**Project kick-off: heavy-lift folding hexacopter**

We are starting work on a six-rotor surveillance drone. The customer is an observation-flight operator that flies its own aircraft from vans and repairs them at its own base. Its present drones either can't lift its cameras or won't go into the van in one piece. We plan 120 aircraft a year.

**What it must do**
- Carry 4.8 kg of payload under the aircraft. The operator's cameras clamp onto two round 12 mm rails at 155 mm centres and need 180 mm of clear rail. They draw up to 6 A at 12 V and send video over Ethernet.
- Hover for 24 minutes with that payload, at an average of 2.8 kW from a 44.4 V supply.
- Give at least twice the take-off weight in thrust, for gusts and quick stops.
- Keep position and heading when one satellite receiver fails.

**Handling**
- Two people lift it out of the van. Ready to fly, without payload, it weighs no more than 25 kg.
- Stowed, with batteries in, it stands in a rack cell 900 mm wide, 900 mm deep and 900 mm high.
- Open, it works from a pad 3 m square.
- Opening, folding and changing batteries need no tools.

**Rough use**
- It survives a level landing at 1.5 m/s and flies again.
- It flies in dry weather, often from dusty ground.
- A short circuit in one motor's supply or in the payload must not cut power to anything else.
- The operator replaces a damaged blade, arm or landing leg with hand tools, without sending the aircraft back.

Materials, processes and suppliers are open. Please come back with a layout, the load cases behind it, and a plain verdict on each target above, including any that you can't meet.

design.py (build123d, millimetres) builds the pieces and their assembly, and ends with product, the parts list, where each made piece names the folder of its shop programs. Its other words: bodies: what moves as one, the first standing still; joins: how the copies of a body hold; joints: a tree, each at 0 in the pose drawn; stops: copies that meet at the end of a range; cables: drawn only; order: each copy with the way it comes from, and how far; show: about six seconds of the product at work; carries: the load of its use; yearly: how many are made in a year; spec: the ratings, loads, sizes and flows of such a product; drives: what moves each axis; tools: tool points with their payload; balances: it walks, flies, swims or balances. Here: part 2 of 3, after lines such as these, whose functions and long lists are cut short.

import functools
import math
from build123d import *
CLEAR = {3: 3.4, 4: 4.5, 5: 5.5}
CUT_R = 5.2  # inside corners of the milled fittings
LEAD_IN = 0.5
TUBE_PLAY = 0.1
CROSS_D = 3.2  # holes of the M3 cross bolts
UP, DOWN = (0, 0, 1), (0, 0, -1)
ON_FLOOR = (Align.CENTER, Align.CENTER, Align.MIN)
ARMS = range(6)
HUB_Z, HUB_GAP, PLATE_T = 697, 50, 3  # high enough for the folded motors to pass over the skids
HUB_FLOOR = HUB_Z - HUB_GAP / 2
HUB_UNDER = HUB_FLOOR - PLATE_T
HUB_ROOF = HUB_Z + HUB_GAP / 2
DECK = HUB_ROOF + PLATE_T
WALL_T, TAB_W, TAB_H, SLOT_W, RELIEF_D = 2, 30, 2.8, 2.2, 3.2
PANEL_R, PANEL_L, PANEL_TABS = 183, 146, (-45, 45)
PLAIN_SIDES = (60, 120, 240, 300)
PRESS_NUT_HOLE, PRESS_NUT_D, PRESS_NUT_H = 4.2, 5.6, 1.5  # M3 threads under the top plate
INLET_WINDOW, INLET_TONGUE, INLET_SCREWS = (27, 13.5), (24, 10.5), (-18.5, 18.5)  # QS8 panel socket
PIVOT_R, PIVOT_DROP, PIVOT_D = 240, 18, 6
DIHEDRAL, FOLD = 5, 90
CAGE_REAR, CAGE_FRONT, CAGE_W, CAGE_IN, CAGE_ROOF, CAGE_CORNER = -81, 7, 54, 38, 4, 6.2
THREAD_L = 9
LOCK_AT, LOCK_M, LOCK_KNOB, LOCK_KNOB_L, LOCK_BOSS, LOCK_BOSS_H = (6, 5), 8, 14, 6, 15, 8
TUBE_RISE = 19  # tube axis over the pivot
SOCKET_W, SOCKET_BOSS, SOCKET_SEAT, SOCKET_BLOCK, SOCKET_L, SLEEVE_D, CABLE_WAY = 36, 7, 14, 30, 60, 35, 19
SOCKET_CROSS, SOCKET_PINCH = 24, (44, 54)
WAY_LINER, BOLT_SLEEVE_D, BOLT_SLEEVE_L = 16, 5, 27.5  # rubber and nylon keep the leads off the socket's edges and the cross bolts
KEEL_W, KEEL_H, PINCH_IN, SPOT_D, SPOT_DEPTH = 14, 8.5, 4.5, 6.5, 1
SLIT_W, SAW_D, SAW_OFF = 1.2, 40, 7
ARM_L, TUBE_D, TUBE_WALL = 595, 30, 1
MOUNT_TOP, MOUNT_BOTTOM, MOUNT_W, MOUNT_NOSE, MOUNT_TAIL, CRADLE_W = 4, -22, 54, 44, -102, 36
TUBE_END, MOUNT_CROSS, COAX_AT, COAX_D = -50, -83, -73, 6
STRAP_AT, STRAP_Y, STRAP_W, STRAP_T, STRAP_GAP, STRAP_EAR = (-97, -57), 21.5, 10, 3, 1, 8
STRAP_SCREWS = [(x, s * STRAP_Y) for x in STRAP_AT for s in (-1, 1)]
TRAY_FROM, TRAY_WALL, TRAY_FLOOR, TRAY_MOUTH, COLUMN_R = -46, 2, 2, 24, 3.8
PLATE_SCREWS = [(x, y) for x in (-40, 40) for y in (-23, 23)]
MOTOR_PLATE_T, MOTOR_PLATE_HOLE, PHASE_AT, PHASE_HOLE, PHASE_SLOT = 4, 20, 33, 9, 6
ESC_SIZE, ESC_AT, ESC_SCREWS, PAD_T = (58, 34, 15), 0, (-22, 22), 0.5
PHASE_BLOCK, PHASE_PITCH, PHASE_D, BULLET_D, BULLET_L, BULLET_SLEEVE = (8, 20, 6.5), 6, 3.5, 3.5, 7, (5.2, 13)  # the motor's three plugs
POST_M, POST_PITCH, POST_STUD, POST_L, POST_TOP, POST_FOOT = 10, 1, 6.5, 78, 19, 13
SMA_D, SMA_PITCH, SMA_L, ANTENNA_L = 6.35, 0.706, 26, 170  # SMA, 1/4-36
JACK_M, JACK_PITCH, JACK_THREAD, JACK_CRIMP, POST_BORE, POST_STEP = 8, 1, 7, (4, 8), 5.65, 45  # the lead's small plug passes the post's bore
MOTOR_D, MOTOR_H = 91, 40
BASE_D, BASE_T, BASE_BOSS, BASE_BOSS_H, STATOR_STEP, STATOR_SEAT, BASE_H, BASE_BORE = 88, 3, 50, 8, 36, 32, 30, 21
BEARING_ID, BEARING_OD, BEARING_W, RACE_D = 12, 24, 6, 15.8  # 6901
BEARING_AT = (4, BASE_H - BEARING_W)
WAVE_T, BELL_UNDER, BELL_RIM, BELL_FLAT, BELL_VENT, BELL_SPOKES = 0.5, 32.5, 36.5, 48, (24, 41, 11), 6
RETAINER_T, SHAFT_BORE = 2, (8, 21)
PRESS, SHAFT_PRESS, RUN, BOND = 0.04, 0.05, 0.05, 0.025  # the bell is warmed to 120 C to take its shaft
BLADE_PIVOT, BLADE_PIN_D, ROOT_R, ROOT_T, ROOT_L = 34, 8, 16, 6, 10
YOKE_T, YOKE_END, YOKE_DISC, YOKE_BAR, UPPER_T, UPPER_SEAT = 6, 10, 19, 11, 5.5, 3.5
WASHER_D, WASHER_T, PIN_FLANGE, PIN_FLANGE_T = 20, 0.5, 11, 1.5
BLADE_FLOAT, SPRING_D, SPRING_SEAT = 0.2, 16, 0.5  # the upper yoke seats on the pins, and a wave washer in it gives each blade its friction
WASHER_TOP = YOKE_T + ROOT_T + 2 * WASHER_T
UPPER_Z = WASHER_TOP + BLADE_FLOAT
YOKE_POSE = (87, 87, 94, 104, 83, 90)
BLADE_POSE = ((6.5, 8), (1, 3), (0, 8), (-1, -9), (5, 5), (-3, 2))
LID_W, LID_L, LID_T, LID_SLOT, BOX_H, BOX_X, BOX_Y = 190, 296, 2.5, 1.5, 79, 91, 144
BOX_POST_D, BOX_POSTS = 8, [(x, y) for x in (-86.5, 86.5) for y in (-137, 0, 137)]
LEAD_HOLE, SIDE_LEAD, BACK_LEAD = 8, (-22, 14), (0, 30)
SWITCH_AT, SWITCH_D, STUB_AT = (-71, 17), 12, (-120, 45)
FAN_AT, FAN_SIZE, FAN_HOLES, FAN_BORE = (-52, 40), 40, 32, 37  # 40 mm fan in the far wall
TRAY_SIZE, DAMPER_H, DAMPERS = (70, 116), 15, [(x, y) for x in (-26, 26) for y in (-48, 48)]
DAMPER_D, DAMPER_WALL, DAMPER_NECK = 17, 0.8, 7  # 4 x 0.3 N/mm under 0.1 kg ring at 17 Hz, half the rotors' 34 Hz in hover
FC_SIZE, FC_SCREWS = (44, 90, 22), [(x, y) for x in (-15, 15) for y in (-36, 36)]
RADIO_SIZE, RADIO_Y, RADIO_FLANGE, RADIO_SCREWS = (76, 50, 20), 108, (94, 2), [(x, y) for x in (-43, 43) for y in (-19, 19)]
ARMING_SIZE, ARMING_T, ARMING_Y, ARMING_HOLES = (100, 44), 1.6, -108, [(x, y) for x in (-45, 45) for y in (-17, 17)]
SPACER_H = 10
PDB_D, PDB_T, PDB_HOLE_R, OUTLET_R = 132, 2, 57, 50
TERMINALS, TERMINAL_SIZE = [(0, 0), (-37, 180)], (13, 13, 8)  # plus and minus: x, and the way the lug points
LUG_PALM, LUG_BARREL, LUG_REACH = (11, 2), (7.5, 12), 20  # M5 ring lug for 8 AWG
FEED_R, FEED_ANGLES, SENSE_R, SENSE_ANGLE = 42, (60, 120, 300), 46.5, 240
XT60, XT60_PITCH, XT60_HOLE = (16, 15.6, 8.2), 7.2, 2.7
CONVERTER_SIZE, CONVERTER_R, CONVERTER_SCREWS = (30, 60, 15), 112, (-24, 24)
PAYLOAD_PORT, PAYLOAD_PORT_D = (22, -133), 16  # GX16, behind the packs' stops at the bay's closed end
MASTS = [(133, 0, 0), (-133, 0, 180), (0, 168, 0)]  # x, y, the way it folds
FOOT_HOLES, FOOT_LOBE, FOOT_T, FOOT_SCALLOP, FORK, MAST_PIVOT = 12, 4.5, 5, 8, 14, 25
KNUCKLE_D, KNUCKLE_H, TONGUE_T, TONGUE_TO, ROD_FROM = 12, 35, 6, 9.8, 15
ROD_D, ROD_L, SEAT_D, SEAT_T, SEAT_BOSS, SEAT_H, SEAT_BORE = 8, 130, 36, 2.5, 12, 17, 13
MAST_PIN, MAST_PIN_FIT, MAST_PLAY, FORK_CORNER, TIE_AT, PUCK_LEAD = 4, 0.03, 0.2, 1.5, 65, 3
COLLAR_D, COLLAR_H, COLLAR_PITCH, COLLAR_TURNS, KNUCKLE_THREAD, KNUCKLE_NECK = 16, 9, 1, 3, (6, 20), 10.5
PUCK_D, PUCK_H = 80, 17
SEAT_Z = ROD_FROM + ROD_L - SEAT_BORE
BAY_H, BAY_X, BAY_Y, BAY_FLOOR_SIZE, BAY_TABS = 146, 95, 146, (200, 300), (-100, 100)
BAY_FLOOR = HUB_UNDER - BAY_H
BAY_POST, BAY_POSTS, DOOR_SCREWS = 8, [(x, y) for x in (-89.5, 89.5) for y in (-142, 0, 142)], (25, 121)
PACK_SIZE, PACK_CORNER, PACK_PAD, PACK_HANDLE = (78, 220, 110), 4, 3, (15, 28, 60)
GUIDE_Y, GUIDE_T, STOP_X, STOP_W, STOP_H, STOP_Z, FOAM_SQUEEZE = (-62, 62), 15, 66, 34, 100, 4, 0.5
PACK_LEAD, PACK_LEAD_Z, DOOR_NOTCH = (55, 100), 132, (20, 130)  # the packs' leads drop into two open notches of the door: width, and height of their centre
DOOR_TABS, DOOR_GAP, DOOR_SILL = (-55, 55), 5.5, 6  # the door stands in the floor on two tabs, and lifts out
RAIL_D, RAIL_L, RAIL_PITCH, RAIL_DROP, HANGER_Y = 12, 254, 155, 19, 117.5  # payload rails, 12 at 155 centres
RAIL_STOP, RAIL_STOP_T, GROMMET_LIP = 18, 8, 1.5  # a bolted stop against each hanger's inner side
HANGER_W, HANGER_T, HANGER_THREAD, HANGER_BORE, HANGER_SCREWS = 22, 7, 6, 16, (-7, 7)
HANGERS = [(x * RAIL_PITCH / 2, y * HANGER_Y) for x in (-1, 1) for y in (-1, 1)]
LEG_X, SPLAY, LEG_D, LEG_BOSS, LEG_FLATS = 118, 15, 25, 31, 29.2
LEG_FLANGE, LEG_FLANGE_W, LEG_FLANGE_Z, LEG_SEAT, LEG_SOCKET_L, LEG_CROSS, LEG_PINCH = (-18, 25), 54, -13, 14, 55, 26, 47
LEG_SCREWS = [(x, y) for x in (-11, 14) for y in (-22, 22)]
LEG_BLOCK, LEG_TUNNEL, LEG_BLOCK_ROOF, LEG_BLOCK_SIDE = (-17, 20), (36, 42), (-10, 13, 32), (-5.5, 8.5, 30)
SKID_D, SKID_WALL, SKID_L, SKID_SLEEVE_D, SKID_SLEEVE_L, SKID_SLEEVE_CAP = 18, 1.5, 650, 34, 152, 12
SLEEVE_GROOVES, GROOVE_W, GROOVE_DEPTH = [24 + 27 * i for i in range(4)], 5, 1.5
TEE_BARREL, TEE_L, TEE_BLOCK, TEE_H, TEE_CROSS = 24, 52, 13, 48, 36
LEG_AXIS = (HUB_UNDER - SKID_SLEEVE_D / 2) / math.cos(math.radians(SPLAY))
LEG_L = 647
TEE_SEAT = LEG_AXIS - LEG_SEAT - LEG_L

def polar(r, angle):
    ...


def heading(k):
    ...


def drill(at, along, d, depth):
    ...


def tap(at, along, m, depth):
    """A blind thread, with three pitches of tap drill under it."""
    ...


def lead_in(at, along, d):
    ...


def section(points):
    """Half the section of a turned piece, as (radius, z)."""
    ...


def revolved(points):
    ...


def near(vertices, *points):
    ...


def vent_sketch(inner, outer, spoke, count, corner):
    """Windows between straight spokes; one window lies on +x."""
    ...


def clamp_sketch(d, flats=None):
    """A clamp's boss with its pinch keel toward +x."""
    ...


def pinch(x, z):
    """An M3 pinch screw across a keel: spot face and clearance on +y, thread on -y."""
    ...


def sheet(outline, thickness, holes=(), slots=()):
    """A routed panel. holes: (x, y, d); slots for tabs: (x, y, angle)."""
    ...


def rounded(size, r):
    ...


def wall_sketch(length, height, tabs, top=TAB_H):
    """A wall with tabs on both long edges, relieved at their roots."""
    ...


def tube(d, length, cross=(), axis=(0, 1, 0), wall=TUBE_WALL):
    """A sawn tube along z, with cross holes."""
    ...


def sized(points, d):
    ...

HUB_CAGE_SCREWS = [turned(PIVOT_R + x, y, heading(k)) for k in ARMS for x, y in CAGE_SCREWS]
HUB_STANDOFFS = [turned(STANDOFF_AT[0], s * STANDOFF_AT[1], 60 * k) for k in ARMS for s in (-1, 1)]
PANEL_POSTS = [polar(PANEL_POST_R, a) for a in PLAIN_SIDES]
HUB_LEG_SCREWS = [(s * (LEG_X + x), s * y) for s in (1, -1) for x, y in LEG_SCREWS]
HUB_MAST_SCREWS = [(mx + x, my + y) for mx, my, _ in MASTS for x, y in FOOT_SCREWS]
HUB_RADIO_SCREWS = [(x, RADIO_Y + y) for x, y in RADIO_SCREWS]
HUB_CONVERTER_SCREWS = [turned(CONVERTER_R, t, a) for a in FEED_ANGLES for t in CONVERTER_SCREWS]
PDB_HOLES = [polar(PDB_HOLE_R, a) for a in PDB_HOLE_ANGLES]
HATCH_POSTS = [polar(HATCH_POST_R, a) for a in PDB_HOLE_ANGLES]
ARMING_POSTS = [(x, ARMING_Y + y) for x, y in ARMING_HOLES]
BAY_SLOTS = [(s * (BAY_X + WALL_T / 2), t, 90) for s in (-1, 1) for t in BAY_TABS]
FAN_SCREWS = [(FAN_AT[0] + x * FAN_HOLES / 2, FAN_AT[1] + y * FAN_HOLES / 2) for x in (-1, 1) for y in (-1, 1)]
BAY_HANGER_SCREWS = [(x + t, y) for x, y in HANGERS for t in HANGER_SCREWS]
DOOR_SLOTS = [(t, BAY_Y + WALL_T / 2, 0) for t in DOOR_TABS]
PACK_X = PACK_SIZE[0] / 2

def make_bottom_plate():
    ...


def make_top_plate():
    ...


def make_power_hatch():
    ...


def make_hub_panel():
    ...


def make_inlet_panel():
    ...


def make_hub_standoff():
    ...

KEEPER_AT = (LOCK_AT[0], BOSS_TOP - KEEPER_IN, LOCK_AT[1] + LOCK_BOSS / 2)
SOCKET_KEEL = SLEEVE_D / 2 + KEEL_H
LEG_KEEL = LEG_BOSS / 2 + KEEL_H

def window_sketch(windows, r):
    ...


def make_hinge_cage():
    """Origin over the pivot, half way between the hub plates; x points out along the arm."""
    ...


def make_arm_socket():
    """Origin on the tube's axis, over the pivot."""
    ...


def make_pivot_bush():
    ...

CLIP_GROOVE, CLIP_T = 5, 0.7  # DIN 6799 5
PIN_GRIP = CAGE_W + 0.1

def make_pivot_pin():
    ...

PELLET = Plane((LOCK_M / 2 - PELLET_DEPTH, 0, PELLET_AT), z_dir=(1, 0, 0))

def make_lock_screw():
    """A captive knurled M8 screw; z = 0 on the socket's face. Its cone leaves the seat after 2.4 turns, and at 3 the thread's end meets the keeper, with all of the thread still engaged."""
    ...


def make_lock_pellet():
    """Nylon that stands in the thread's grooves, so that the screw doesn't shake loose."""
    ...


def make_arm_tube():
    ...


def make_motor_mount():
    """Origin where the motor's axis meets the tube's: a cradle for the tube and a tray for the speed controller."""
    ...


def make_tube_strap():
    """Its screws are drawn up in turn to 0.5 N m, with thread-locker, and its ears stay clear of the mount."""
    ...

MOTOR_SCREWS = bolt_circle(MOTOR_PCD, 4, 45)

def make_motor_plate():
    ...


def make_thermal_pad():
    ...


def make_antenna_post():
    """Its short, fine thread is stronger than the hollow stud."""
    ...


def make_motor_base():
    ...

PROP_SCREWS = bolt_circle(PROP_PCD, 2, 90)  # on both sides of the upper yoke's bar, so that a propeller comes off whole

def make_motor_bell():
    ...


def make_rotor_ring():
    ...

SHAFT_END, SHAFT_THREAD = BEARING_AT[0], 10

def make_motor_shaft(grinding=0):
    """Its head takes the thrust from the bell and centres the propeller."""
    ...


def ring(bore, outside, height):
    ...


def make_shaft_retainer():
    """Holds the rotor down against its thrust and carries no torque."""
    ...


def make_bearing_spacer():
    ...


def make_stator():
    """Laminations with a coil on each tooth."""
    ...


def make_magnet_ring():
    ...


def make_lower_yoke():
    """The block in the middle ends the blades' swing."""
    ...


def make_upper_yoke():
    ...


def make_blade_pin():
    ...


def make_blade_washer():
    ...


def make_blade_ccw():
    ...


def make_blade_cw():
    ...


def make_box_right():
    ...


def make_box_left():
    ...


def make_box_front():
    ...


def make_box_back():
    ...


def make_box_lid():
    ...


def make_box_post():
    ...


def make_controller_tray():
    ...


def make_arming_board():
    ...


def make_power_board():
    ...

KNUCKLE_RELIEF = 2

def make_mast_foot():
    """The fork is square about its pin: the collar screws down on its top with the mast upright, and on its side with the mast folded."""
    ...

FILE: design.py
def make_mast_knuckle():
    """Origin on the pivot. The square heel stops it upright; it folds toward +x."""
    r, neck, (low, high) = KNUCKLE_D / 2, KNUCKLE_NECK / 2, KNUCKLE_THREAD
    with BuildPart() as knuckle:
        revolve(section([(0, -r), (r, -r), (r, low - KNUCKLE_RELIEF), (neck, low - KNUCKLE_RELIEF), (neck, low), (r, low), (r, high), (neck, high + r - neck), (neck, KNUCKLE_H), (0, KNUCKLE_H)]), Axis.Z)
        with Locations(*[(0, s * (TONGUE_T / 2 + r), TONGUE_TO - 10) for s in (-1, 1)]):
            Box(20, 2 * r, 20, mode=Mode.SUBTRACT)
        with BuildSketch(Plane.XZ):
            Rectangle(2 * r, 2 * r, align=(Align.MIN, Align.MAX))
            Circle(r, mode=Mode.SUBTRACT)
        extrude(amount=r, both=True, mode=Mode.SUBTRACT)
        drill((0, -r, 0), (0, 1, 0), MAST_PIN + MAST_PLAY / 2, 2 * r)
        drill((0, 0, ROD_FROM), UP, ROD_D + TUBE_PLAY, KNUCKLE_H)
    return knuckle.part


def make_mast_collar():
    """A knurled nut on the knuckle; the puck's seat keeps it on the rod."""
    r, bore = COLLAR_D / 2, KNUCKLE_D / 2
    return revolved([(bore, 0), (r, 0), (r, COLLAR_H - LEAD_IN), (r - LEAD_IN, COLLAR_H), (bore, COLLAR_H)])


def make_mast_rod():
    return tube(ROD_D, ROD_L)


def make_puck_seat():
    bore = (ROD_D + TUBE_PLAY) / 2
    return revolved([(bore, 0), (SEAT_BOSS / 2 - 1, 0), (SEAT_BOSS / 2, 1), (SEAT_BOSS / 2, SEAT_H - SEAT_T), (SEAT_D / 2, SEAT_H - SEAT_T), (SEAT_D / 2, SEAT_H), (0, SEAT_H), (0, SEAT_BORE), (bore, SEAT_BORE)])


# ================================================================ battery bay
def make_bay_floor():
    with BuildSketch() as outline:
        with Locations((0, DOOR_SILL / 2)):
            RectangleRounded(BAY_FLOOR_SIZE[0], BAY_FLOOR_SIZE[1] + DOOR_SILL, 2)
    return sheet(outline.sketch, PLATE_T, sized(BAY_POSTS, CLEAR[4]) + sized(BAY_HANGER_SCREWS, CLEAR[3]) + [(*PAYLOAD_PORT, PAYLOAD_PORT_D + 0.2)], BAY_SLOTS + DOOR_SLOTS)


def make_bay_side():
    return sheet(wall_sketch(2 * BAY_Y - 0.2, BAY_H, BAY_TABS), WALL_T)


BAY_END_SCREWS = [(s * BAY_POSTS[-1][0], z) for s in (-1, 1) for z in DOOR_SCREWS]
DOOR_THUMB_SCREWS = BAY_END_SCREWS[1::2]
DOOR_H = BAY_H - DOOR_GAP


def make_bay_end():
    with BuildSketch() as outline:
        with Locations((0, BAY_H / 2)):
            RectangleRounded(2 * (BAY_X + WALL_T), BAY_H - 0.6, 1)
    return sheet(outline.sketch, WALL_T, sized(BAY_END_SCREWS, CLEAR[3]))


def notch_sketch(width):
    """About the centre of its round end; open at the door's top edge."""
    with BuildSketch() as notch:
        Circle(width / 2)
        Rectangle(width, DOOR_H - DOOR_NOTCH[1], align=(Align.CENTER, Align.MIN))
        with Locations((0, DOOR_H - DOOR_NOTCH[1])):
            Rectangle(width, width, align=(Align.CENTER, Align.MIN), mode=Mode.SUBTRACT)
    return notch.sketch


def make_bay_door():
    with BuildSketch() as outline:
        Rectangle(2 * (BAY_X + WALL_T), DOOR_H, align=(Align.CENTER, Align.MIN))
        with Locations(*[(x, 0) for x in DOOR_TABS]):
            Rectangle(TAB_W, TAB_H, align=(Align.CENTER, Align.MAX))
        with Locations(*[(x + s * (TAB_W + RELIEF_D) / 2, 0) for x in DOOR_TABS for s in (-1, 1)]):
            Circle(RELIEF_D / 2, mode=Mode.SUBTRACT)
        with Locations(*[(s * PACK_LEAD[0], DOOR_NOTCH[1]) for s in (-1, 1)]):
            add(notch_sketch(DOOR_NOTCH[0]), mode=Mode.SUBTRACT)
    return sheet(outline.sketch, WALL_T, sized(DOOR_THUMB_SCREWS, CLEAR[3]))


def make_bay_post():
    with BuildPart() as piece:
        Box(BAY_POST, BAY_POST, BAY_H, align=ON_FLOOR)
        tap((0, 0, 0), UP, 4, THREAD_L)
        tap((0, 0, BAY_H), DOWN, 4, THREAD_L)
        for z in DOOR_SCREWS:
            drill((0, -BAY_POST / 2, z), (0, 1, 0), 3, BAY_POST)
    return piece.part


def make_pack_pad():
    return sheet(rounded((2 * PACK_SIZE[0] - 6, PACK_SIZE[1] - 10), 8), PACK_PAD)


def make_pack_guide():
    """A foam arch that fills the bay beside and above the packs; they slide in under it."""
    with BuildSketch() as arch:
        Rectangle(2 * BAY_X, BAY_H, align=(Align.CENTER, Align.MIN))
        RectangleRounded(2 * PACK_SIZE[0] - FOAM_SQUEEZE, 2 * (PACK_PAD + PACK_SIZE[2] - FOAM_SQUEEZE), PACK_CORNER, mode=Mode.SUBTRACT)
    return sheet(arch.sketch, GUIDE_T)


STOP_L = BAY_Y - PACK_SIZE[1] / 2 + FOAM_SQUEEZE


def make_pack_stop():
    """A firm foam block at each end of a pack, on the bay's end and on its door."""
    with BuildPart() as block:
        Box(STOP_W, STOP_L, STOP_H, align=ON_FLOOR)
    return block.part


def hanger_sketch():
    with BuildSketch() as side:
        Rectangle(HANGER_W, RAIL_DROP, align=(Align.CENTER, Align.MAX))
        with Locations((0, -RAIL_DROP)):
            Circle(HANGER_W / 2)
    return side.sketch


def make_rail_hanger():
    with BuildPart() as hanger:
        extrude(Plane.XZ * hanger_sketch(), HANGER_T / 2, both=True)
        drill((0, -HANGER_T / 2, -RAIL_DROP), (0, 1, 0), HANGER_BORE, HANGER_T)
        for x in HANGER_SCREWS:
            tap((x, 0, 0), DOWN, 3, HANGER_THREAD)
    return hanger.part


RAIL_STOP_Y = HANGER_Y - HANGER_T / 2 - GROMMET_LIP - RAIL_STOP_T / 2
RAIL_HOLES = [RAIL_L / 2 + s * RAIL_STOP_Y for s in (-1, 1)]


def make_payload_rail():
    return tube(RAIL_D, RAIL_L, RAIL_HOLES, (1, 0, 0))


def make_rail_stop():
    """Bolted through the rail, and too wide for the hanger's bore."""
    with BuildPart() as stop:
        Box(RAIL_STOP, RAIL_STOP, RAIL_STOP_T, align=ON_FLOOR)
        drill((0, 0, 0), UP, RAIL_D + TUBE_PLAY, RAIL_STOP_T)
        drill((-RAIL_STOP / 2, 0, RAIL_STOP_T / 2), (1, 0, 0), CROSS_D, RAIL_STOP)
    return stop.part


# ================================================================ landing gear
LEG_SAW = (LEG_KEEL + SAW_OFF, 7 - LEG_PINCH)


def make_leg_block():
    """Between the hub's plates, over a leg: it turns the leg's bending into push and pull along both plates."""
    with BuildPart() as block:
        with Locations((sum(LEG_BLOCK) / 2, 0, 0)):
            Box(LEG_BLOCK[1] - LEG_BLOCK[0], LEG_FLANGE_W, HUB_GAP)
        extrude(Plane.YZ * rounded(LEG_TUNNEL, CAGE_CORNER), HUB_GAP, both=True, mode=Mode.SUBTRACT)
        extrude(window_sketch([LEG_BLOCK_ROOF], CUT_R), HUB_GAP, both=True, mode=Mode.SUBTRACT)
        extrude(Plane.XZ * window_sketch([LEG_BLOCK_SIDE], CUT_R), HUB_GAP, both=True, mode=Mode.SUBTRACT)
        for x, y in LEG_SCREWS:
            drill((x, y, -HUB_GAP / 2), UP, CLEAR[4], HUB_GAP)
    return block.part


def leg_flange_sketch():
    return window_sketch([(*LEG_FLANGE, LEG_FLANGE_W)], 4)


def make_leg_socket():
    """Origin where the leg's axis meets the hub's underside."""
    seat = Plane.XY.rotated((0, SPLAY, 0))
    with BuildPart() as socket:
        extrude(Plane.XY.offset(LEG_FLANGE_Z) * leg_flange_sketch(), 20)
        split(bisect_by=seat, keep=Keep.BOTTOM)
        extrude(Plane.XY.offset(-LEG_SOCKET_L) * clamp_sketch(LEG_BOSS, LEG_FLATS), LEG_SOCKET_L + LEG_FLANGE_Z)
        drill((0, 0, -LEG_SEAT), DOWN, LEG_D + TUBE_PLAY, LEG_SOCKET_L)
        lead_in((0, 0, -LEG_SOCKET_L), UP, LEG_D + TUBE_PLAY)
        drill((0, -LEG_BOSS, -LEG_CROSS), (0, 1, 0), CROSS_D, 2 * LEG_BOSS)
        with BuildSketch(Plane.XZ):
            with Locations((LEG_SAW[0], LEG_SAW[1] - SAW_D / 2)):
                SlotCenterToCenter(SAW_D, SAW_D, rotation=90)
        extrude(amount=SLIT_W / 2, both=True, mode=Mode.SUBTRACT)
        pinch(LEG_KEEL - PINCH_IN, -LEG_PINCH)
        for x, y in LEG_SCREWS:
            drill(seat.from_local_coords((x, y, 0)), -seat.z_dir, 4, 20)
    return socket.part


LEG_HOLES = (TEE_CROSS - TEE_SEAT, LEG_L + LEG_SEAT - LEG_CROSS)


def make_leg_tube():
    return tube(LEG_D, LEG_L, LEG_HOLES)


def tee_boss_sketch():
    with BuildSketch() as boss:
        Circle(LEG_BOSS / 2)
        Rectangle(2 * LEG_BOSS, LEG_FLATS, mode=Mode.INTERSECT)
    return boss.sketch


TEE_HALF = TEE_BARREL / 2 + 0.5


def tee_block_sketch():
    a, b = TEE_HALF, LEG_BOSS / 2
    with BuildSketch() as side:
        with BuildLine():
            Polyline((-a, -a), (a, -a), (a, 4), (b, TEE_BLOCK - 1), (b, TEE_BLOCK), (-b, TEE_BLOCK), (-b, TEE_BLOCK - 1), (-a, 4), close=True)
        make_face()
        fillet(near(side.vertices(), (-a, -a), (a, -a)), 9)
        fillet(near(side.vertices(), (-a, 4), (a, 4)), 6.5)
    return side.sketch


def make_skid_tee():
    """Origin on the skid's axis; z runs up the leg."""
    with BuildPart() as tee:
        extrude(Plane.XZ * tee_block_sketch(), LEG_FLATS / 2, both=True)
        extrude(Plane.XY.offset(TEE_BLOCK) * tee_boss_sketch(), TEE_H - TEE_BLOCK)
        Cylinder(TEE_BARREL / 2, TEE_L, rotation=(90, 0, 0))
        drill((0, 0, TEE_SEAT), UP, LEG_D + TUBE_PLAY, TEE_H)
        lead_in((0, 0, TEE_H), DOWN, LEG_D + TUBE_PLAY)
        drill((0, -TEE_L / 2, 0), (0, 1, 0), SKID_D + TUBE_PLAY, TEE_L)
        lead_in((0, TEE_L / 2, 0), (0, -1, 0), SKID_D + TUBE_PLAY)
        drill((0, -LEG_BOSS, TEE_CROSS), (0, 1, 0), CROSS_D, 2 * LEG_BOSS)
        drill((-LEG_BOSS, 0, 0), (1, 0, 0), CROSS_D, 2 * LEG_BOSS)
    return tee.part


def make_skid_tube():
    return tube(SKID_D, SKID_L, [SKID_L / 2], (1, 0, 0), SKID_WALL)


SLEEVE_BORE, SLEEVE_DEPTH = SKID_D - 0.4, SKID_SLEEVE_L - SKID_SLEEVE_CAP


def make_skid_sleeve():
    """Open at z = 0, closed and rounded at its tip."""
    r = SKID_SLEEVE_D / 2
    with BuildPart() as sleeve:
        with BuildSketch(Plane.XZ) as half:
            Rectangle(r, SKID_SLEEVE_L, align=(Align.MIN, Align.MIN))
            fillet(near(half.vertices(), (r, SKID_SLEEVE_L)), 11)
            fillet(near(half.vertices(), (r, 0)), 5)
            with Locations(*[(r + GROOVE_W / 2 + 0.5 - GROOVE_DEPTH, z) for z in SLEEVE_GROOVES]):
                Circle(GROOVE_W / 2 + 0.5, mode=Mode.SUBTRACT)
        revolve(axis=Axis.Z)
        drill((0, 0, 0), UP, SLEEVE_BORE, SLEEVE_DEPTH)
    return sleeve.part


# ================================================================ bought parts
@functools.cache
def screw(name):
    """ISO 4762 cap screws and ISO 7380 button screws."""
    m, length = (int(v) for v in name.split(" M")[1].split("x"))
    cap = name.startswith("ISO4762")
    head, high, key = ({3: 5.5, 4: 7}[m], m, {3: 2.5, 4: 3}[m]) if cap else (1.9 * m, 0.55 * m, {3: 2, 4: 2.5, 5: 3}[m])
    crown = [(head / 2, 0.9 * high), (0.45 * head, high)] if cap else [(head / 2, 0.15 * high), (0.45 * head, 0.4 * high), (0.33 * head, 0.8 * high), (0.22 * head, high)]
    with BuildPart() as piece:
        revolve(section([(0, -length), (0.38 * m, -length), (m / 2, 0.12 * m - length), (m / 2, 0), (head / 2, 0), *crown, (0, high)]), Axis.Z)
        with BuildSketch(Plane.XY.offset(high)):
            RegularPolygon(key / 2, 6, major_radius=False)
        extrude(amount=-0.55 * high, mode=Mode.SUBTRACT)
    return piece.part


def make_lock_nut():
    with BuildPart() as nut:
        with BuildSketch():
            RegularPolygon(2.75, 6, major_radius=False)
        extrude(amount=2.4)
        Cylinder(2.6, 4, align=ON_FLOOR)
        drill((0, 0, 0), UP, 3, 4)
    return nut.part


def make_e_clip():
    with BuildPart() as clip:
        with BuildSketch():
            Circle(5.5)
            Circle(CLIP_GROOVE / 2, mode=Mode.SUBTRACT)
            Rectangle(6, 4.2, align=(Align.MIN, Align.CENTER), mode=Mode.SUBTRACT)
        extrude(amount=CLIP_T)
    return clip.part


THUMB_L = 8


def make_thumb_screw():
    """A captive panel screw; the ferrule that holds it in the door is left out"""
    return revolved([(0, -THUMB_L), (1.5, -THUMB_L), (1.5, 0), (3.5, 0), (3.5, 4), (6, 4), (6, 9), (0, 9)])


def make_mast_pin():
    r = MAST_PIN / 2
    return revolved([(0, 0), (r - 0.4, 0), (r, 0.4), (r, FORK - 0.4), (r - 0.4, FORK), (0, FORK)])


def make_press_nut():
    """z = 0 is the plate's underside."""
    shank = (PRESS_NUT_HOLE + PRESS) / 2
    return revolved([(1.5, PRESS_NUT_H), (shank, PRESS_NUT_H), (shank, 0), (PRESS_NUT_D / 2, 0), (PRESS_NUT_D / 2, -PRESS_NUT_H), (1.5, -PRESS_NUT_H)])


TIE_REACH = (ROD_D + PUCK_LEAD) / 2 + 0.1


def make_cable_tie():
    """Round the mast's rod and the puck's lead."""
    lean = math.degrees(math.asin((ROD_D - PUCK_LEAD) / 2 / TIE_REACH))
    with BuildPart() as tie:
        with BuildSketch():
            for grow, mode in ((0.8, Mode.ADD), (0, Mode.SUBTRACT)):
                big, small = ROD_D / 2 + grow, PUCK_LEAD / 2 + grow
                (a, b), (c, d) = polar(big, -lean), polar(small, -lean)
                with BuildLine():
                    ThreePointArc((a, b), (0, big), (-a, b))
                    Line((-a, b), (-c, d - TIE_REACH))
                    ThreePointArc((-c, d - TIE_REACH), (0, -small - TIE_REACH), (c, d - TIE_REACH))
                    Line((c, d - TIE_REACH), (a, b))
                make_face(mode=mode)
        extrude(amount=2.5)
    return tie.part


def grommet(hole, bore, wall, rim=2):
    r, lip = hole / 2, hole / 2 + rim
    return revolved([(bore / 2, -GROMMET_LIP), (lip, -GROMMET_LIP), (lip, 0), (r, 0), (r, wall), (lip, wall), (lip, wall + GROMMET_LIP), (bore / 2, wall + GROMMET_LIP)])


def edging(shape, hole, bore, wall, rim):
    """A grommet that isn't round; shape gives its outline for a width."""
    with BuildPart() as rubber:
        extrude(shape(hole), wall)
        for z in (-GROMMET_LIP, wall):
            extrude(Plane.XY.offset(z) * shape(hole + 2 * rim), GROMMET_LIP)
        extrude(shape(bore), wall + GROMMET_LIP, both=True, mode=Mode.SUBTRACT)
    return rubber.part


def phase_slot_sketch(width):
    with BuildSketch() as slot:
        SlotCenterToCenter(PHASE_SLOT, width, rotation=90)
    return slot.sketch


def unit(size, holes, depth, r=2):
    """A cased unit standing on z = 0, with M3 threads in its underside."""
    with BuildPart() as case:
        extrude(rounded(size, r), size[2])
        for x, y in holes:
            drill((x, y, 0), UP, 3, depth)
    return case.part


def finned(size, holes):
    with BuildPart() as case:
        add(unit(size, holes, 7))
        with Locations((0, 0, size[2])), GridLocations(4, 0, int(size[0] / 4) - 4, 1):
            Box(2, size[1], 4, mode=Mode.SUBTRACT)
    return case.part


PHASE_SOCKETS = [(PHASE_BLOCK[0] - ESC_SIZE[0] / 2, j * PHASE_PITCH, ESC_SIZE[2] + PHASE_BLOCK[2] / 2) for j in (-1, 0, 1)]


def make_speed_controller():
    """Its phase sockets lie at the end away from the motor's leads, which are thus long enough to plug in with the motor tipped back."""
    with BuildPart() as controller:
        add(finned(ESC_SIZE, [(x, 0) for x in ESC_SCREWS]))
        with Locations((-ESC_SIZE[0] / 2, 0, ESC_SIZE[2])):
            Box(*PHASE_BLOCK, align=(Align.MIN, Align.CENTER, Align.MIN))
        for at in PHASE_SOCKETS:
            drill(at, (-1, 0, 0), BULLET_D, BULLET_L)
    return controller.part


def make_phase_plug():
    pin, r, length = (BULLET_D + PRESS) / 2, BULLET_SLEEVE[0] / 2, BULLET_SLEEVE[1]
    return revolved([(0, 0.5 - BULLET_L), (pin, 0.5 - BULLET_L), (pin, 0), (r, 0), (r, length), (0, length)])


def make_radio():
    with BuildPart() as radio:
        add(finned(RADIO_SIZE, []))
        extrude(rounded((RADIO_FLANGE[0], RADIO_SIZE[1]), 2), RADIO_FLANGE[1])
        for x, y in RADIO_SCREWS:
            drill((x, y, 0), UP, CLEAR[3], RADIO_FLANGE[1])
    return radio.part


def make_power_terminal():
    """Its solder pins are left out"""
    with BuildPart() as terminal:
        Box(*TERMINAL_SIZE, align=ON_FLOOR)
        drill((0, 0, 0), UP, 5, TERMINAL_SIZE[2])
    return terminal.part


def make_cable_lug():
    (width, palm), (barrel, length) = LUG_PALM, LUG_BARREL
    with BuildPart() as lug:
        with BuildSketch():
            with Locations((2.5, 0)):
                SlotCenterToCenter(5, width)
            Circle(5.3 / 2, mode=Mode.SUBTRACT)
        extrude(amount=palm)
        with Locations(Plane((LUG_REACH, 0, barrel / 2), z_dir=(-1, 0, 0))):
            Cylinder(barrel / 2 - 0.1, length, align=ON_FLOOR)
    return lug.part


def make_flight_controller():
    with BuildPart() as controller:
        add(unit(FC_SIZE, FC_SCREWS, 7, 4))
        extrude(Plane.XY.offset(FC_SIZE[2]) * rounded((38, 38), 3), 14)
    return controller.part


def make_spacer():
    with BuildPart() as spacer:
        with BuildSketch():
            RegularPolygon(2.75, 6, major_radius=False)
            Circle(1.5, mode=Mode.SUBTRACT)
        extrude(amount=SPACER_H)
    return spacer.part


def make_damper():
    """A hollow silicone ball with a button at each end, which pulls through hatch and tray; z = 0 is the hatch's top."""
    neck, bore, button, bulge = DAMPER_NECK / 2, 2.5, 5, 5.4
    with BuildPart() as damper:
        with BuildSketch(Plane.XZ):
            with Locations((DAMPER_D / 2 - bulge, DAMPER_H / 2)):
                Circle(bulge)
            with Locations((0, DAMPER_H / 2)):
                Rectangle(neck, DAMPER_H + 2 * WALL_T, align=(Align.MIN, Align.CENTER))
            with Locations(*[(0, z) for z in (-WALL_T - 1, 0, DAMPER_H - 1, DAMPER_H + WALL_T)]):
                Rectangle(button, 1, align=(Align.MIN, Align.MIN))
            with Locations((DAMPER_D / 2 - bulge, DAMPER_H / 2)):
                Circle(bulge - DAMPER_WALL, mode=Mode.SUBTRACT)
            Rectangle(2 * bore, 4 * DAMPER_H, mode=Mode.SUBTRACT)
        revolve(axis=Axis.Z)
    return damper.part

def make_puck():
    with BuildPart() as puck:
        Cylinder(PUCK_D / 2, PUCK_H, align=ON_FLOOR)
        fillet(puck.edges().group_by(Axis.Z)[-1], 8)
        chamfer(puck.edges().group_by(Axis.Z)[0], 3)
    return puck.part


def make_sma_adapter():
    """The jack of an adapter lead: the coax is crimped in its ferrule, and its body screws into the post."""
    ferrule, top = JACK_CRIMP[0] / 2, JACK_THREAD + JACK_CRIMP[1]
    with BuildPart() as adapter:
        revolve(section([(0, top), (ferrule, top), (ferrule, JACK_THREAD), (JACK_M / 2, JACK_THREAD), (JACK_M / 2, 0), (4.5, 0), (4.5, -SMA_L), (SMA_D / 2, -SMA_L), (SMA_D / 2, -SMA_L - 7), (0, -SMA_L - 7)]), Axis.Z)
        with BuildSketch():
            RegularPolygon(5, 6, major_radius=False)
        extrude(amount=-8)
    return adapter.part


def make_arm_antenna():
    return revolved([(0, -8), (SMA_D / 2, -8), (SMA_D / 2, 0), (6.5, 0), (7.5, -8), (7.5, -60), (4, -125), (3, 2 - ANTENNA_L), (2, -ANTENNA_L), (0, -ANTENNA_L)])


def make_stub_antenna():
    return revolved([(0, -9), (SMA_D / 2, -9), (SMA_D / 2, 0), (6, 0), (6, 12), (5.5, 14), (5, 66), (3.5, 68), (0, 68)])


def make_arming_switch():
    return revolved([(0, -18), (SWITCH_D / 2, -18), (SWITCH_D / 2, 0), (8, 0), (8, 24), (5, 26), (5, 38), (0, 38)])


def make_payload_socket():
    r = PAYLOAD_PORT_D / 2
    return revolved([(0, -14), (r, -14), (r, 0), (r + 2, 0), (r + 2, 2), (r, 2), (r, 8), (r - 1.5, 8), (r - 1.5, 1), (0, 1)])


def panel_nut(d, flats):
    with BuildPart() as nut:
        with BuildSketch():
            RegularPolygon(flats / 2, 6, major_radius=False)
            Circle(d / 2, mode=Mode.SUBTRACT)
        extrude(amount=2.5)
    return nut.part


def make_fan():
    with BuildPart() as fan:
        with BuildSketch():
            RectangleRounded(FAN_SIZE, FAN_SIZE, 3)
            add(vent_sketch(10, 18.5, 2.5, 7, 1), mode=Mode.SUBTRACT)
            with GridLocations(FAN_HOLES, FAN_HOLES, 2, 2):
                Circle(1.6, mode=Mode.SUBTRACT)
        extrude(amount=10)
    return fan.part


def make_battery_socket():
    """z = 0 is the panel's inner face."""
    with BuildPart() as socket:
        extrude(rounded((44, 17), 3), -5)
        extrude(Plane.XY.offset(-16) * rounded((INLET_WINDOW[0] - 0.4, INLET_WINDOW[1] - 0.4), 2), 16 + WALL_T + 2)
        extrude(Plane.XY.offset(-6) * rounded(INLET_TONGUE, 2), 12, mode=Mode.SUBTRACT)
        for x in INLET_SCREWS:
            drill((x, 0, 0), DOWN, 3, 5)
    return socket.part


def make_battery_plug():
    with BuildPart() as plug:
        extrude(Plane.XY.offset(-6) * rounded((INLET_TONGUE[0] + PRESS, INLET_TONGUE[1]), 2), 6 + WALL_T + 2)
        extrude(Plane.XY.offset(WALL_T + 2) * rounded((34, 16), 3), 19)
        fillet(plug.edges().group_by(Axis.Z)[-1], 2)
    return plug.part


def make_arm_outlet():
    with BuildPart() as outlet:
        Box(*XT60, align=(Align.MIN, Align.CENTER, Align.MIN))
        with Locations((XT60[0], 0, XT60[2] / 2)):
            Box(14, 13, 6, mode=Mode.SUBTRACT)
    return outlet.part


def make_arm_plug():
    with BuildPart() as plug:
        Box(9, *XT60[1:], align=(Align.MIN, Align.CENTER, Align.MIN))
        with Locations((0, 0, XT60[2] / 2)):
            Box(14, 13 + PRESS, 6)
    return plug.part


def make_battery():
    """A webbing loop on the end toward the door draws it out."""
    width, reach, height = PACK_HANDLE
    with BuildPart() as pack:
        Box(*PACK_SIZE, align=ON_FLOOR)
        fillet(pack.edges().filter_by(Axis.Y), PACK_CORNER)
        with BuildSketch(Plane.YZ):
            with Locations((PACK_SIZE[1] / 2, PACK_SIZE[2] / 2)):
                RectangleRounded(2 * reach, height, 14)
                RectangleRounded(2 * reach - 3, height - 3, 12.5, mode=Mode.SUBTRACT)
        extrude(amount=width / 2, both=True)
    return pack.part


# ================================================================ where things stand
def wall_place(angle, distance, z):
    """x along a wall, y up, z outward from its inner face."""
    return Rot(0, 0, angle) * Pos(distance, 0, z) * Plane.YZ.location


FLIP, TO_X, TO_Y, TO_MINUS_Y = Rot(180, 0, 0), Rot(0, 90, 0), Rot(-90, 0, 0), Rot(90, 0, 0)
CCW, CW, RED, BLACK, AERIAL = (0, 2, 4), (1, 3, 5), (0, 1, 5), (2, 3, 4), (2, 4)
SPOKE = [Rot(0, 0, heading(k)) * Pos(PIVOT_R, 0, HUB_Z) for k in ARMS]
PIVOT = [s * Pos(0, 0, -PIVOT_DROP) for s in SPOKE]
LOCK = [s * Pos(LOCK_AT[0], SOCKET_W / 2, LOCK_AT[1]) * TO_Y for s in SPOKE]
ROOT = [p * Rot(0, -DIHEDRAL, 0) * Pos(0, 0, TUBE_RISE) for p in PIVOT]
MOUNT = [r * Pos(ARM_L, 0, 0) for r in ROOT]
ESC = [m * Pos(ESC_AT, 0, MOUNT_BOTTOM + TRAY_FLOOR + PAD_T) for m in MOUNT]
POST = [MOUNT[k] * Pos(COAX_AT, 0, MOUNT_BOTTOM) for k in AERIAL]
MOTOR = [m * Pos(0, 0, MOUNT_TOP + MOTOR_PLATE_T) for m in MOUNT]
ROTOR = [MOTOR[k] * Rot(0, 0, YOKE_POSE[k]) for k in ARMS]
YOKE = [r * Pos(0, 0, MOTOR_H) for r in ROTOR]
BLADE_SEAT = [[y * Rot(0, 0, 180 * j) * Pos(BLADE_PIVOT, 0, 0) for j in (0, 1)] for y in YOKE]
BLADE = [[BLADE_SEAT[k][j] * Pos(0, 0, YOKE_T + WASHER_T + ROOT_T / 2) * Rot(0, 0, BLADE_POSE[k][j]) for j in (0, 1)] for k in ARMS]
FOOT = [Pos(x, y, DECK) * Rot(0, 0, a) for x, y, a in MASTS]
MAST = [f * Pos(0, 0, MAST_PIVOT) for f in FOOT]
COLLAR = [m * Pos(0, 0, FORK / 2) for m in MAST]
LEG = [Rot(0, 0, a) * Pos(LEG_X, 0, HUB_UNDER) * Rot(0, -SPLAY, 0) for a in (0, 180)]
TEE = [leg * Pos(0, 0, -LEG_AXIS) for leg in LEG]
INLET = [wall_place(a, PANEL_R, HUB_Z) for a in (0, 180)]
BOX_RIGHT, BOX_BACK, BOX_LEFT, BOX_FRONT = (wall_place(a, d, DECK) for a, d in ((0, BOX_X), (90, BOX_Y), (180, BOX_X), (270, BOX_Y)))
BAY_SIDE = [wall_place(0, BAY_X, BAY_FLOOR), wall_place(0, -BAY_X - WALL_T, BAY_FLOOR)]
BAY_END = [wall_place(a, BAY_Y, BAY_FLOOR) for a in (270, 90)]
BAY_UNDER = BAY_FLOOR - PLATE_T
PACK_Z = BAY_FLOOR + PACK_PAD
HATCH_TOP, PDB_Z = DECK + WALL_T, HUB_FLOOR + SPACER_H
TERMINAL = [Pos(x, 0, PDB_Z + PDB_T) * Rot(0, 0, a) for x, a in TERMINALS]
OUTLET = [Rot(0, 0, heading(k)) * Pos(OUTLET_R, 0, PDB_Z + PDB_T) for k in ARMS]
CONVERTER = [Rot(0, 0, a) * Pos(CONVERTER_R, 0, HUB_FLOOR) for a in FEED_ANGLES]
TRAY_Z = HATCH_TOP + DAMPER_H
FC_Z = TRAY_Z + WALL_T
ARMING_Z = DECK + SPACER_H
PORT = Pos(*PAYLOAD_PORT, BAY_UNDER) * FLIP

SCREWS = {
    "Cage top screw": "ISO7380 M4x10", "Cage bottom screw": "ISO7380 M4x10", "Standoff top screw": "ISO7380 M3x10", "Standoff bottom screw": "ISO7380 M3x10",
    "Pinch screw": "ISO4762 M3x12", "Arm cross bolt": "ISO4762 M3x40", "Strap screw": "ISO4762 M4x35", "Motor plate screw": "ISO7380 M3x30", "Motor screw": "ISO7380 M4x12",
    "Controller screw": "ISO7380 M3x8", "Retainer screw": "ISO7380 M5x10", "Yoke screw": "ISO4762 M4x12", "Blade screw": "ISO7380 M5x12",
    "Lid screw": "ISO7380 M4x10", "Box post screw": "ISO7380 M4x10", "Bay top screw": "ISO7380 M4x10", "Bay floor screw": "ISO7380 M4x10", "Bay end screw": "ISO7380 M3x8",
    "Hanger screw": "ISO7380 M3x8", "Leg socket screw": "ISO4762 M4x65", "Leg pinch screw": "ISO4762 M3x12", "Leg cross bolt": "ISO7380 M3x35", "Skid cross bolt": "ISO7380 M3x30",
    "Mast foot screw": "ISO7380 M3x10", "Spacer screw": "ISO7380 M3x8", "Board screw": "ISO7380 M3x6", "Terminal screw": "ISO7380 M5x8", "Lock keeper": "ISO7380 M3x5",
    "Autopilot screw": "ISO7380 M3x8", "Radio screw": "ISO7380 M3x8", "Converter screw": "ISO7380 M3x8", "Inlet screw": "ISO7380 M3x6", "Fan screw": "ISO7380 M3x16",
    "Hatch screw": "ISO7380 M3x12", "Panel screw": "ISO7380 M3x10", "Rail cross bolt": "ISO7380 M3x25",
}


def screws(name, places):
    return [place * screw(SCREWS[name]) for place in places]


def above(points, z, frame=Location()):
    return [frame * Pos(x, y, z) for x, y in points]


def below(points, z, frame=Location()):
    return [place * FLIP for place in above(points, z, frame)]


def each(places, piece):
    return [place * piece for place in places]


if __name__ == "__main__":
    mount, strap, lower_yoke, upper_yoke, nut = make_motor_mount(), make_tube_strap(), make_lower_yoke(), make_upper_yoke(), make_lock_nut()
    converter = finned(CONVERTER_SIZE, [(0, t) for t in CONVERTER_SCREWS])
    seats = [s for pair in BLADE_SEAT for s in pair]
    bearings = [m * Pos(0, 0, z) for m in MOTOR for z in BEARING_AT]
    arm_cross = [p for k in ARMS for p in (ROOT[k] * Pos(SOCKET_CROSS, 0, 0), MOUNT[k] * Pos(MOUNT_CROSS, 0, 0))]
    leg_cross = [p for s in (0, 1) for p in (LEG[s] * Pos(0, 0, -LEG_CROSS), TEE[s] * Pos(0, 0, TEE_CROSS))]
    hangers = above(HANGERS, BAY_UNDER)
    rail_stops = [Pos(x, math.copysign(RAIL_STOP_Y, y), BAY_UNDER - RAIL_DROP) for x, y in HANGERS]
    standoffs = HUB_STANDOFFS + HATCH_POSTS + PANEL_POSTS
    assembly = Compound(children=[
        Pos(0, 0, HUB_UNDER) * make_bottom_plate(),  # Bottom plate-1
        Pos(0, 0, HUB_ROOF) * make_top_plate(),  # Top plate-1
        *each([wall_place(a, PANEL_R, HUB_FLOOR) for a in PLAIN_SIDES], make_hub_panel()),  # Hub panel
        *each([wall_place(a, PANEL_R, HUB_FLOOR) for a in (0, 180)], make_inlet_panel()),  # Inlet panel
        *each(above(standoffs, HUB_FLOOR), make_hub_standoff()),  # Hub standoff
        *screws("Standoff top screw", above(HUB_STANDOFFS, DECK)),  # Standoff top screw
        *screws("Panel screw", above(PANEL_POSTS, DECK)),  # Panel screw
        *screws("Standoff bottom screw", below(standoffs, HUB_UNDER)),  # Standoff bottom screw
        *each(above(HUB_MAST_SCREWS + HUB_RADIO_SCREWS, HUB_ROOF), make_press_nut()),  # Press nut
        *each(SPOKE, make_hinge_cage()),  # Hinge cage
        *screws("Cage top screw", above(HUB_CAGE_SCREWS, DECK)),  # Cage top screw
        *screws("Cage bottom screw", below(HUB_CAGE_SCREWS, HUB_UNDER)),  # Cage bottom screw
        *each([p * TO_Y * Pos(0, 0, CAGE_W / 2) for p in PIVOT], make_pivot_pin()),  # Pivot pin
        *each([p * TO_MINUS_Y * Pos(0, 0, PIN_GRIP - CAGE_W / 2) for p in PIVOT], make_e_clip()),  # Pivot clip
        *each(LOCK, make_lock_screw()),  # Lock screw
        *each([p * PELLET.location for p in LOCK], make_lock_pellet()),  # Lock pellet
        *screws("Lock keeper", [s * Pos(*KEEPER_AT) for s in SPOKE]),  # Lock keeper
        *each(ROOT, make_arm_socket()),  # Arm socket
        *each([p * side * Pos(0, 0, SOCKET_W / 2) for p in PIVOT for side in (TO_Y, TO_MINUS_Y)], make_pivot_bush()),  # Pivot bush
        *each([r * Pos(-SOCKET_BOSS, 0, 0) * TO_X for r in ROOT], grommet(CABLE_WAY, WAY_LINER, SOCKET_BOSS + SOCKET_SEAT, 0.8)),  # Socket grommet
        *screws("Pinch screw", [r * Pos(x, KEEL_W / 2 - SPOT_DEPTH, PINCH_IN - SOCKET_KEEL) * TO_Y for r in ROOT for x in SOCKET_PINCH]),  # Pinch screw
        *each([r * Pos(SOCKET_SEAT, 0, 0) * TO_X for r in ROOT], make_arm_tube()),  # Arm tube
        *screws("Arm cross bolt", [p * TO_Y * Pos(0, 0, SOCKET_W / 2) for p in arm_cross]),  # Arm cross bolt
        *each([p * TO_Y * Pos(0, 0, -BOLT_SLEEVE_L / 2) for p in arm_cross], ring(CROSS_D, BOLT_SLEEVE_D, BOLT_SLEEVE_L)),  # Bolt sleeve
        *each([p * TO_MINUS_Y * Pos(0, 0, SOCKET_W / 2) for p in arm_cross], nut),  # Arm cross nut
        *each([MOUNT[k] for k in RED], mount),  # Motor mount red
        *each([MOUNT[k] for k in BLACK], mount),  # Motor mount black
        *each([MOUNT[k] * Pos(x, 0, 0) for k in RED for x in STRAP_AT], strap),  # Tube strap red
        *each([MOUNT[k] * Pos(x, 0, 0) for k in BLACK for x in STRAP_AT], strap),  # Tube strap black
        *screws("Strap screw", [p for m in MOUNT for p in below(STRAP_SCREWS, MOUNT_BOTTOM, m)]),  # Strap screw
        *each([e * Pos(0, 0, -PAD_T) for e in ESC], make_thermal_pad()),  # Thermal pad
        *each(ESC, make_speed_controller()),  # Speed controller
        *each([e * Pos(*at) * TO_X for e in ESC for at in PHASE_SOCKETS], make_phase_plug()),  # Phase plug
        *screws("Controller screw", [p for m in MOUNT for p in below([(ESC_AT + x, 0) for x in ESC_SCREWS], MOUNT_BOTTOM, m)]),  # Controller screw
        *each([m * Pos(0, 0, MOUNT_TOP) for m in MOUNT], make_motor_plate()),  # Motor plate
        *each([m * Pos(PHASE_AT, 0, MOUNT_TOP) for m in MOUNT], edging(phase_slot_sketch, PHASE_HOLE, 7, MOTOR_PLATE_T, 1.2)),  # Phase grommet
        *screws("Motor plate screw", [p for m in MOUNT for p in below(PLATE_SCREWS, MOUNT_BOTTOM, m)]),  # Motor plate screw
        *screws("Motor screw", [p for m in MOUNT for p in below(MOTOR_SCREWS, MOUNT_TOP, m)]),  # Motor screw
        *each(MOTOR, make_motor_base()),  # Motor base
        *each(MOTOR, make_stator()),  # Stator
        *each(bearings, ring(16.4, BEARING_OD, BEARING_W)),  # Bearing outer ring
        *each(bearings, ring(BEARING_ID, RACE_D, BEARING_W)),  # Bearing inner ring
        *each([r * Pos(0, 0, BASE_H) for r in ROTOR], ring(BEARING_ID + 0.2, RACE_D, WAVE_T)),  # Wave washer
        *each([r * Pos(0, 0, BEARING_AT[0] + BEARING_W) for r in ROTOR], make_bearing_spacer()),  # Bearing spacer
        *each(ROTOR, make_motor_bell()),  # Motor bell
        *each(ROTOR, make_rotor_ring()),  # Rotor ring
        *each(ROTOR, make_magnet_ring()),  # Magnet ring
        *each(ROTOR, make_motor_shaft()),  # Motor shaft
        *each([r * Pos(0, 0, SHAFT_END - RETAINER_T) for r in ROTOR], make_shaft_retainer()),  # Shaft retainer
        *screws("Retainer screw", [r * Pos(0, 0, SHAFT_END - RETAINER_T) * FLIP for r in ROTOR]),  # Retainer screw
        *each([YOKE[k] for k in RED], lower_yoke),  # Lower yoke red
        *each([YOKE[k] for k in BLACK], lower_yoke),  # Lower yoke black
        *screws("Yoke screw", [p for y in YOKE for p in above(PROP_SCREWS, YOKE_T, y)]),  # Yoke screw
        *each(seats, make_blade_pin()),  # Blade pin
        *each([s * Pos(0, 0, z) for s in seats for z in (YOKE_T, WASHER_TOP - WASHER_T)], make_blade_washer()),  # Blade washer
        *each([s * Pos(0, 0, WASHER_TOP) for s in seats], ring(BLADE_PIN_D + 0.4, SPRING_D, BLADE_FLOAT + SPRING_SEAT)),  # Blade wave washer
        *each([b for k in CCW for b in BLADE[k]], make_blade_ccw()),  # Blade CCW
        *each([b for k in CW for b in BLADE[k]], make_blade_cw()),  # Blade CW
        *each([YOKE[k] * Pos(0, 0, UPPER_Z) for k in RED], upper_yoke),  # Upper yoke red
        *each([YOKE[k] * Pos(0, 0, UPPER_Z) for k in BLACK], upper_yoke),  # Upper yoke black
        *screws("Blade screw", [s * Pos(0, 0, UPPER_Z + UPPER_T) for s in seats]),  # Blade screw
        *each(POST, make_antenna_post()),  # Antenna post
        *each(POST, ring(2.8, POST_BORE + 0.1, 11)),  # Coax sleeve
        *each([p * Pos(0, 0, -POST_L) for p in POST], make_sma_adapter()),  # SMA adapter
        *each([p * Pos(0, 0, -POST_L - SMA_L) for p in POST], make_arm_antenna()),  # Arm antenna
        BOX_RIGHT * make_box_right(),  # Box right wall-1
        BOX_LEFT * make_box_left(),  # Box left wall-1
        BOX_FRONT * make_box_front(),  # Box front wall-1
        BOX_BACK * make_box_back(),  # Box back wall-1
        Pos(0, 0, DECK + BOX_H) * make_box_lid(),  # Box lid-1
        *each(above(BOX_POSTS, DECK), make_box_post()),  # Box post
        *screws("Box post screw", below(BOX_POSTS, HUB_ROOF)),  # Box post screw
        *screws("Lid screw", above(BOX_POSTS, DECK + BOX_H + LID_T)),  # Lid screw
        *each([BOX_RIGHT * Pos(*SIDE_LEAD), BOX_LEFT * Pos(*SIDE_LEAD), BOX_BACK * Pos(*BACK_LEAD)], grommet(LEAD_HOLE, 5, WALL_T)),  # Box grommet
        BOX_LEFT * Pos(*SWITCH_AT, WALL_T) * make_arming_switch(),  # Arming switch-1
        BOX_LEFT * Pos(*SWITCH_AT) * FLIP * panel_nut(SWITCH_D, 15),  # Switch nut-1
        BOX_LEFT * Pos(*STUB_AT, WALL_T) * make_stub_antenna(),  # Stub antenna-1
        BOX_LEFT * Pos(*STUB_AT) * FLIP * panel_nut(SMA_D, 8),  # SMA nut-1
        BOX_BACK * Pos(*FAN_AT) * FLIP * make_fan(),  # Fan-1
        *screws("Fan screw", above(FAN_SCREWS, WALL_T, BOX_BACK)),  # Fan screw
        *each(below(FAN_SCREWS, -10, BOX_BACK), nut),  # Fan nut
        *each(above(DAMPERS, HATCH_TOP), make_damper()),  # Damper
        Pos(0, 0, TRAY_Z) * make_controller_tray(),  # Controller tray-1
        Pos(0, 0, FC_Z) * make_flight_controller(),  # Flight controller-1
        *screws("Autopilot screw", below(FC_SCREWS, TRAY_Z)),  # Autopilot screw
        Pos(0, RADIO_Y, DECK) * make_radio(),  # Radio-1
        *screws("Radio screw", above(HUB_RADIO_SCREWS, DECK + RADIO_FLANGE[1])),  # Radio screw
        Pos(0, 0, DECK) * make_power_hatch(),  # Power hatch-1
        *screws("Hatch screw", above(HATCH_POSTS, HATCH_TOP)),  # Hatch screw
        Pos(0, 0, PDB_Z) * make_power_board(),  # Power board-1
        Pos(0, ARMING_Y, ARMING_Z) * make_arming_board(),  # Arming board-1
        *each(above(PDB_HOLES, HUB_FLOOR) + above(ARMING_POSTS, DECK), make_spacer()),  # Board spacer
        *screws("Spacer screw", below(PDB_HOLES, HUB_UNDER) + below(ARMING_POSTS, HUB_ROOF)),  # Spacer screw
        *screws("Board screw", above(PDB_HOLES, PDB_Z + PDB_T) + above(ARMING_POSTS, ARMING_Z + ARMING_T)),  # Board screw
        *each(OUTLET, make_arm_outlet()),  # Arm outlet
        *each([o * Pos(XT60[0], 0, 0) for o in OUTLET], make_arm_plug()),  # Arm plug
        *each(TERMINAL, make_power_terminal()),  # Power terminal
        *each([t * Pos(0, 0, TERMINAL_SIZE[2]) for t in TERMINAL], make_cable_lug()),  # Cable lug
        *screws("Terminal screw", [t * Pos(0, 0, TERMINAL_SIZE[2] + LUG_PALM[1]) for t in TERMINAL]),  # Terminal screw
        CONVERTER[0] * converter,  # Converter 12V-1
        CONVERTER[1] * converter,  # Converter 5V-1
        CONVERTER[2] * converter,  # Payload converter-1
        *screws("Converter screw", below(HUB_CONVERTER_SCREWS, HUB_UNDER)),  # Converter screw
        *each(INLET, make_battery_socket()),  # Battery socket
        *screws("Inlet screw", [i * Pos(x, 0, WALL_T) for i in INLET for x in INLET_SCREWS]),  # Inlet screw
        *each(INLET, make_battery_plug()),  # Battery plug
        *each(FOOT, make_mast_foot()),  # Mast foot
        *screws("Mast foot screw", above(HUB_MAST_SCREWS, DECK + FOOT_T)),  # Mast foot screw
        *each([m * TO_Y * Pos(0, 0, -FORK / 2) for m in MAST], make_mast_pin()),  # Mast pin
        *each(COLLAR, make_mast_collar()),  # Mast collar
        *each(MAST, make_mast_knuckle()),  # Mast knuckle
        *each([m * Pos(0, 0, ROD_FROM) for m in MAST], make_mast_rod()),  # Mast rod
        *each([m * Pos(0, 0, SEAT_Z) for m in MAST], make_puck_seat()),  # Puck seat
        *each([m * Pos(0, 0, SEAT_Z + SEAT_H) for m in MAST], make_puck()),  # GNSS puck
        *each([m * Pos(0, 0, TIE_AT) for m in MAST], make_cable_tie()),  # Cable tie
        Pos(0, 0, BAY_UNDER) * make_bay_floor(),  # Bay floor-1
        *each(BAY_SIDE, make_bay_side()),  # Bay side
        BAY_END[0] * make_bay_end(),  # Bay end-1
        BAY_END[1] * make_bay_door(),  # Bay door-1
        *each(above(BAY_POSTS, BAY_FLOOR), make_bay_post()),  # Bay post
        *screws("Bay top screw", above(BAY_POSTS, HUB_FLOOR)),  # Bay top screw
        *screws("Bay floor screw", below(BAY_POSTS, BAY_UNDER)),  # Bay floor screw
        *screws("Bay end screw", above(BAY_END_SCREWS, WALL_T, BAY_END[0])),  # Bay end screw
        *each(above(DOOR_THUMB_SCREWS, WALL_T, BAY_END[1]), make_thumb_screw()),  # Door thumb screw
        *each([BAY_END[1] * Pos(s * PACK_LEAD[0], DOOR_NOTCH[1]) for s in (-1, 1)], edging(notch_sketch, DOOR_NOTCH[0], DOOR_NOTCH[0] - 4, WALL_T, 2)),  # Bay grommet
        Pos(0, 0, BAY_FLOOR) * make_pack_pad(),  # Pack pad-1
        *each([Pos(s * PACK_X, 0, PACK_Z) for s in (1, -1)], make_battery()),  # Battery
        *each([wall_place(90, y - GUIDE_T / 2, BAY_FLOOR) for y in GUIDE_Y], make_pack_guide()),  # Pack guide
        *each([Pos(x * STOP_X, y * (BAY_Y - STOP_L / 2), BAY_FLOOR + STOP_Z) for y in (-1, 1) for x in (1, -1)], make_pack_stop()),  # Pack stop
        PORT * make_payload_socket(),  # Payload socket-1
        PORT * Pos(0, 0, -PLATE_T) * FLIP * panel_nut(PAYLOAD_PORT_D, 19),  # Payload socket nut-1
        *each(hangers, make_rail_hanger()),  # Rail hanger
        *screws("Hanger screw", above(BAY_HANGER_SCREWS, BAY_FLOOR)),  # Hanger screw
        *each([h * Pos(0, -HANGER_T / 2, -RAIL_DROP) * TO_Y for h in hangers], grommet(HANGER_BORE, RAIL_D - 0.4, HANGER_T, 0.8)),  # Rail grommet
        *each([Pos(s * RAIL_PITCH / 2, -RAIL_L / 2, BAY_UNDER - RAIL_DROP) * TO_Y for s in (-1, 1)], make_payload_rail()),  # Payload rail
        *each([p * TO_Y * Pos(0, 0, -RAIL_STOP_T / 2) for p in rail_stops], make_rail_stop()),  # Rail stop
        *screws("Rail cross bolt", [p * TO_X * Pos(0, 0, RAIL_STOP / 2) for p in rail_stops]),  # Rail cross bolt
        *each([p * TO_X * FLIP * Pos(0, 0, RAIL_STOP / 2) for p in rail_stops], nut),  # Rail cross nut
        *each(LEG, make_leg_socket()),  # Leg socket
        *each([Rot(0, 0, a) * Pos(LEG_X, 0, HUB_Z) for a in (0, 180)], make_leg_block()),  # Leg block
        *screws("Leg socket screw", above(HUB_LEG_SCREWS, DECK)),  # Leg socket screw
        *screws("Leg pinch screw", [leg * Pos(LEG_KEEL - PINCH_IN, KEEL_W / 2 - SPOT_DEPTH, -LEG_PINCH) * TO_Y for leg in LEG]),  # Leg pinch screw
        *each([t * Pos(0, 0, TEE_SEAT) for t in TEE], make_leg_tube()),  # Leg tube
        *screws("Leg cross bolt", [p * TO_Y * Pos(0, 0, LEG_FLATS / 2) for p in leg_cross]),  # Leg cross bolt
        *each([p * TO_MINUS_Y * Pos(0, 0, LEG_FLATS / 2) for p in leg_cross], nut),  # Leg cross nut
        *each(TEE, make_skid_tee()),  # Skid tee
        *each([t * TO_Y * Pos(0, 0, -SKID_L / 2) for t in TEE], make_skid_tube()),  # Skid tube
        *screws("Skid cross bolt", [t * TO_X * Pos(0, 0, TEE_HALF) for t in TEE]),  # Skid cross bolt
        *each([t * TO_X * FLIP * Pos(0, 0, TEE_HALF) for t in TEE], nut),  # Skid cross nut
        *each([t * side * Pos(0, 0, SKID_L / 2 - SLEEVE_DEPTH) for t in TEE for side in (TO_Y, TO_MINUS_Y)], make_skid_sleeve()),  # Skid sleeve
    ])


# ================================================================ the product
def way(frame, direction):
    return tuple(round(v, 5) for v in (frame * Pos(*direction)).position - frame.position)

def spot(frame, point=(0, 0, 0)):
    return tuple(round(v, 3) for v in (frame * Pos(*point)).position)
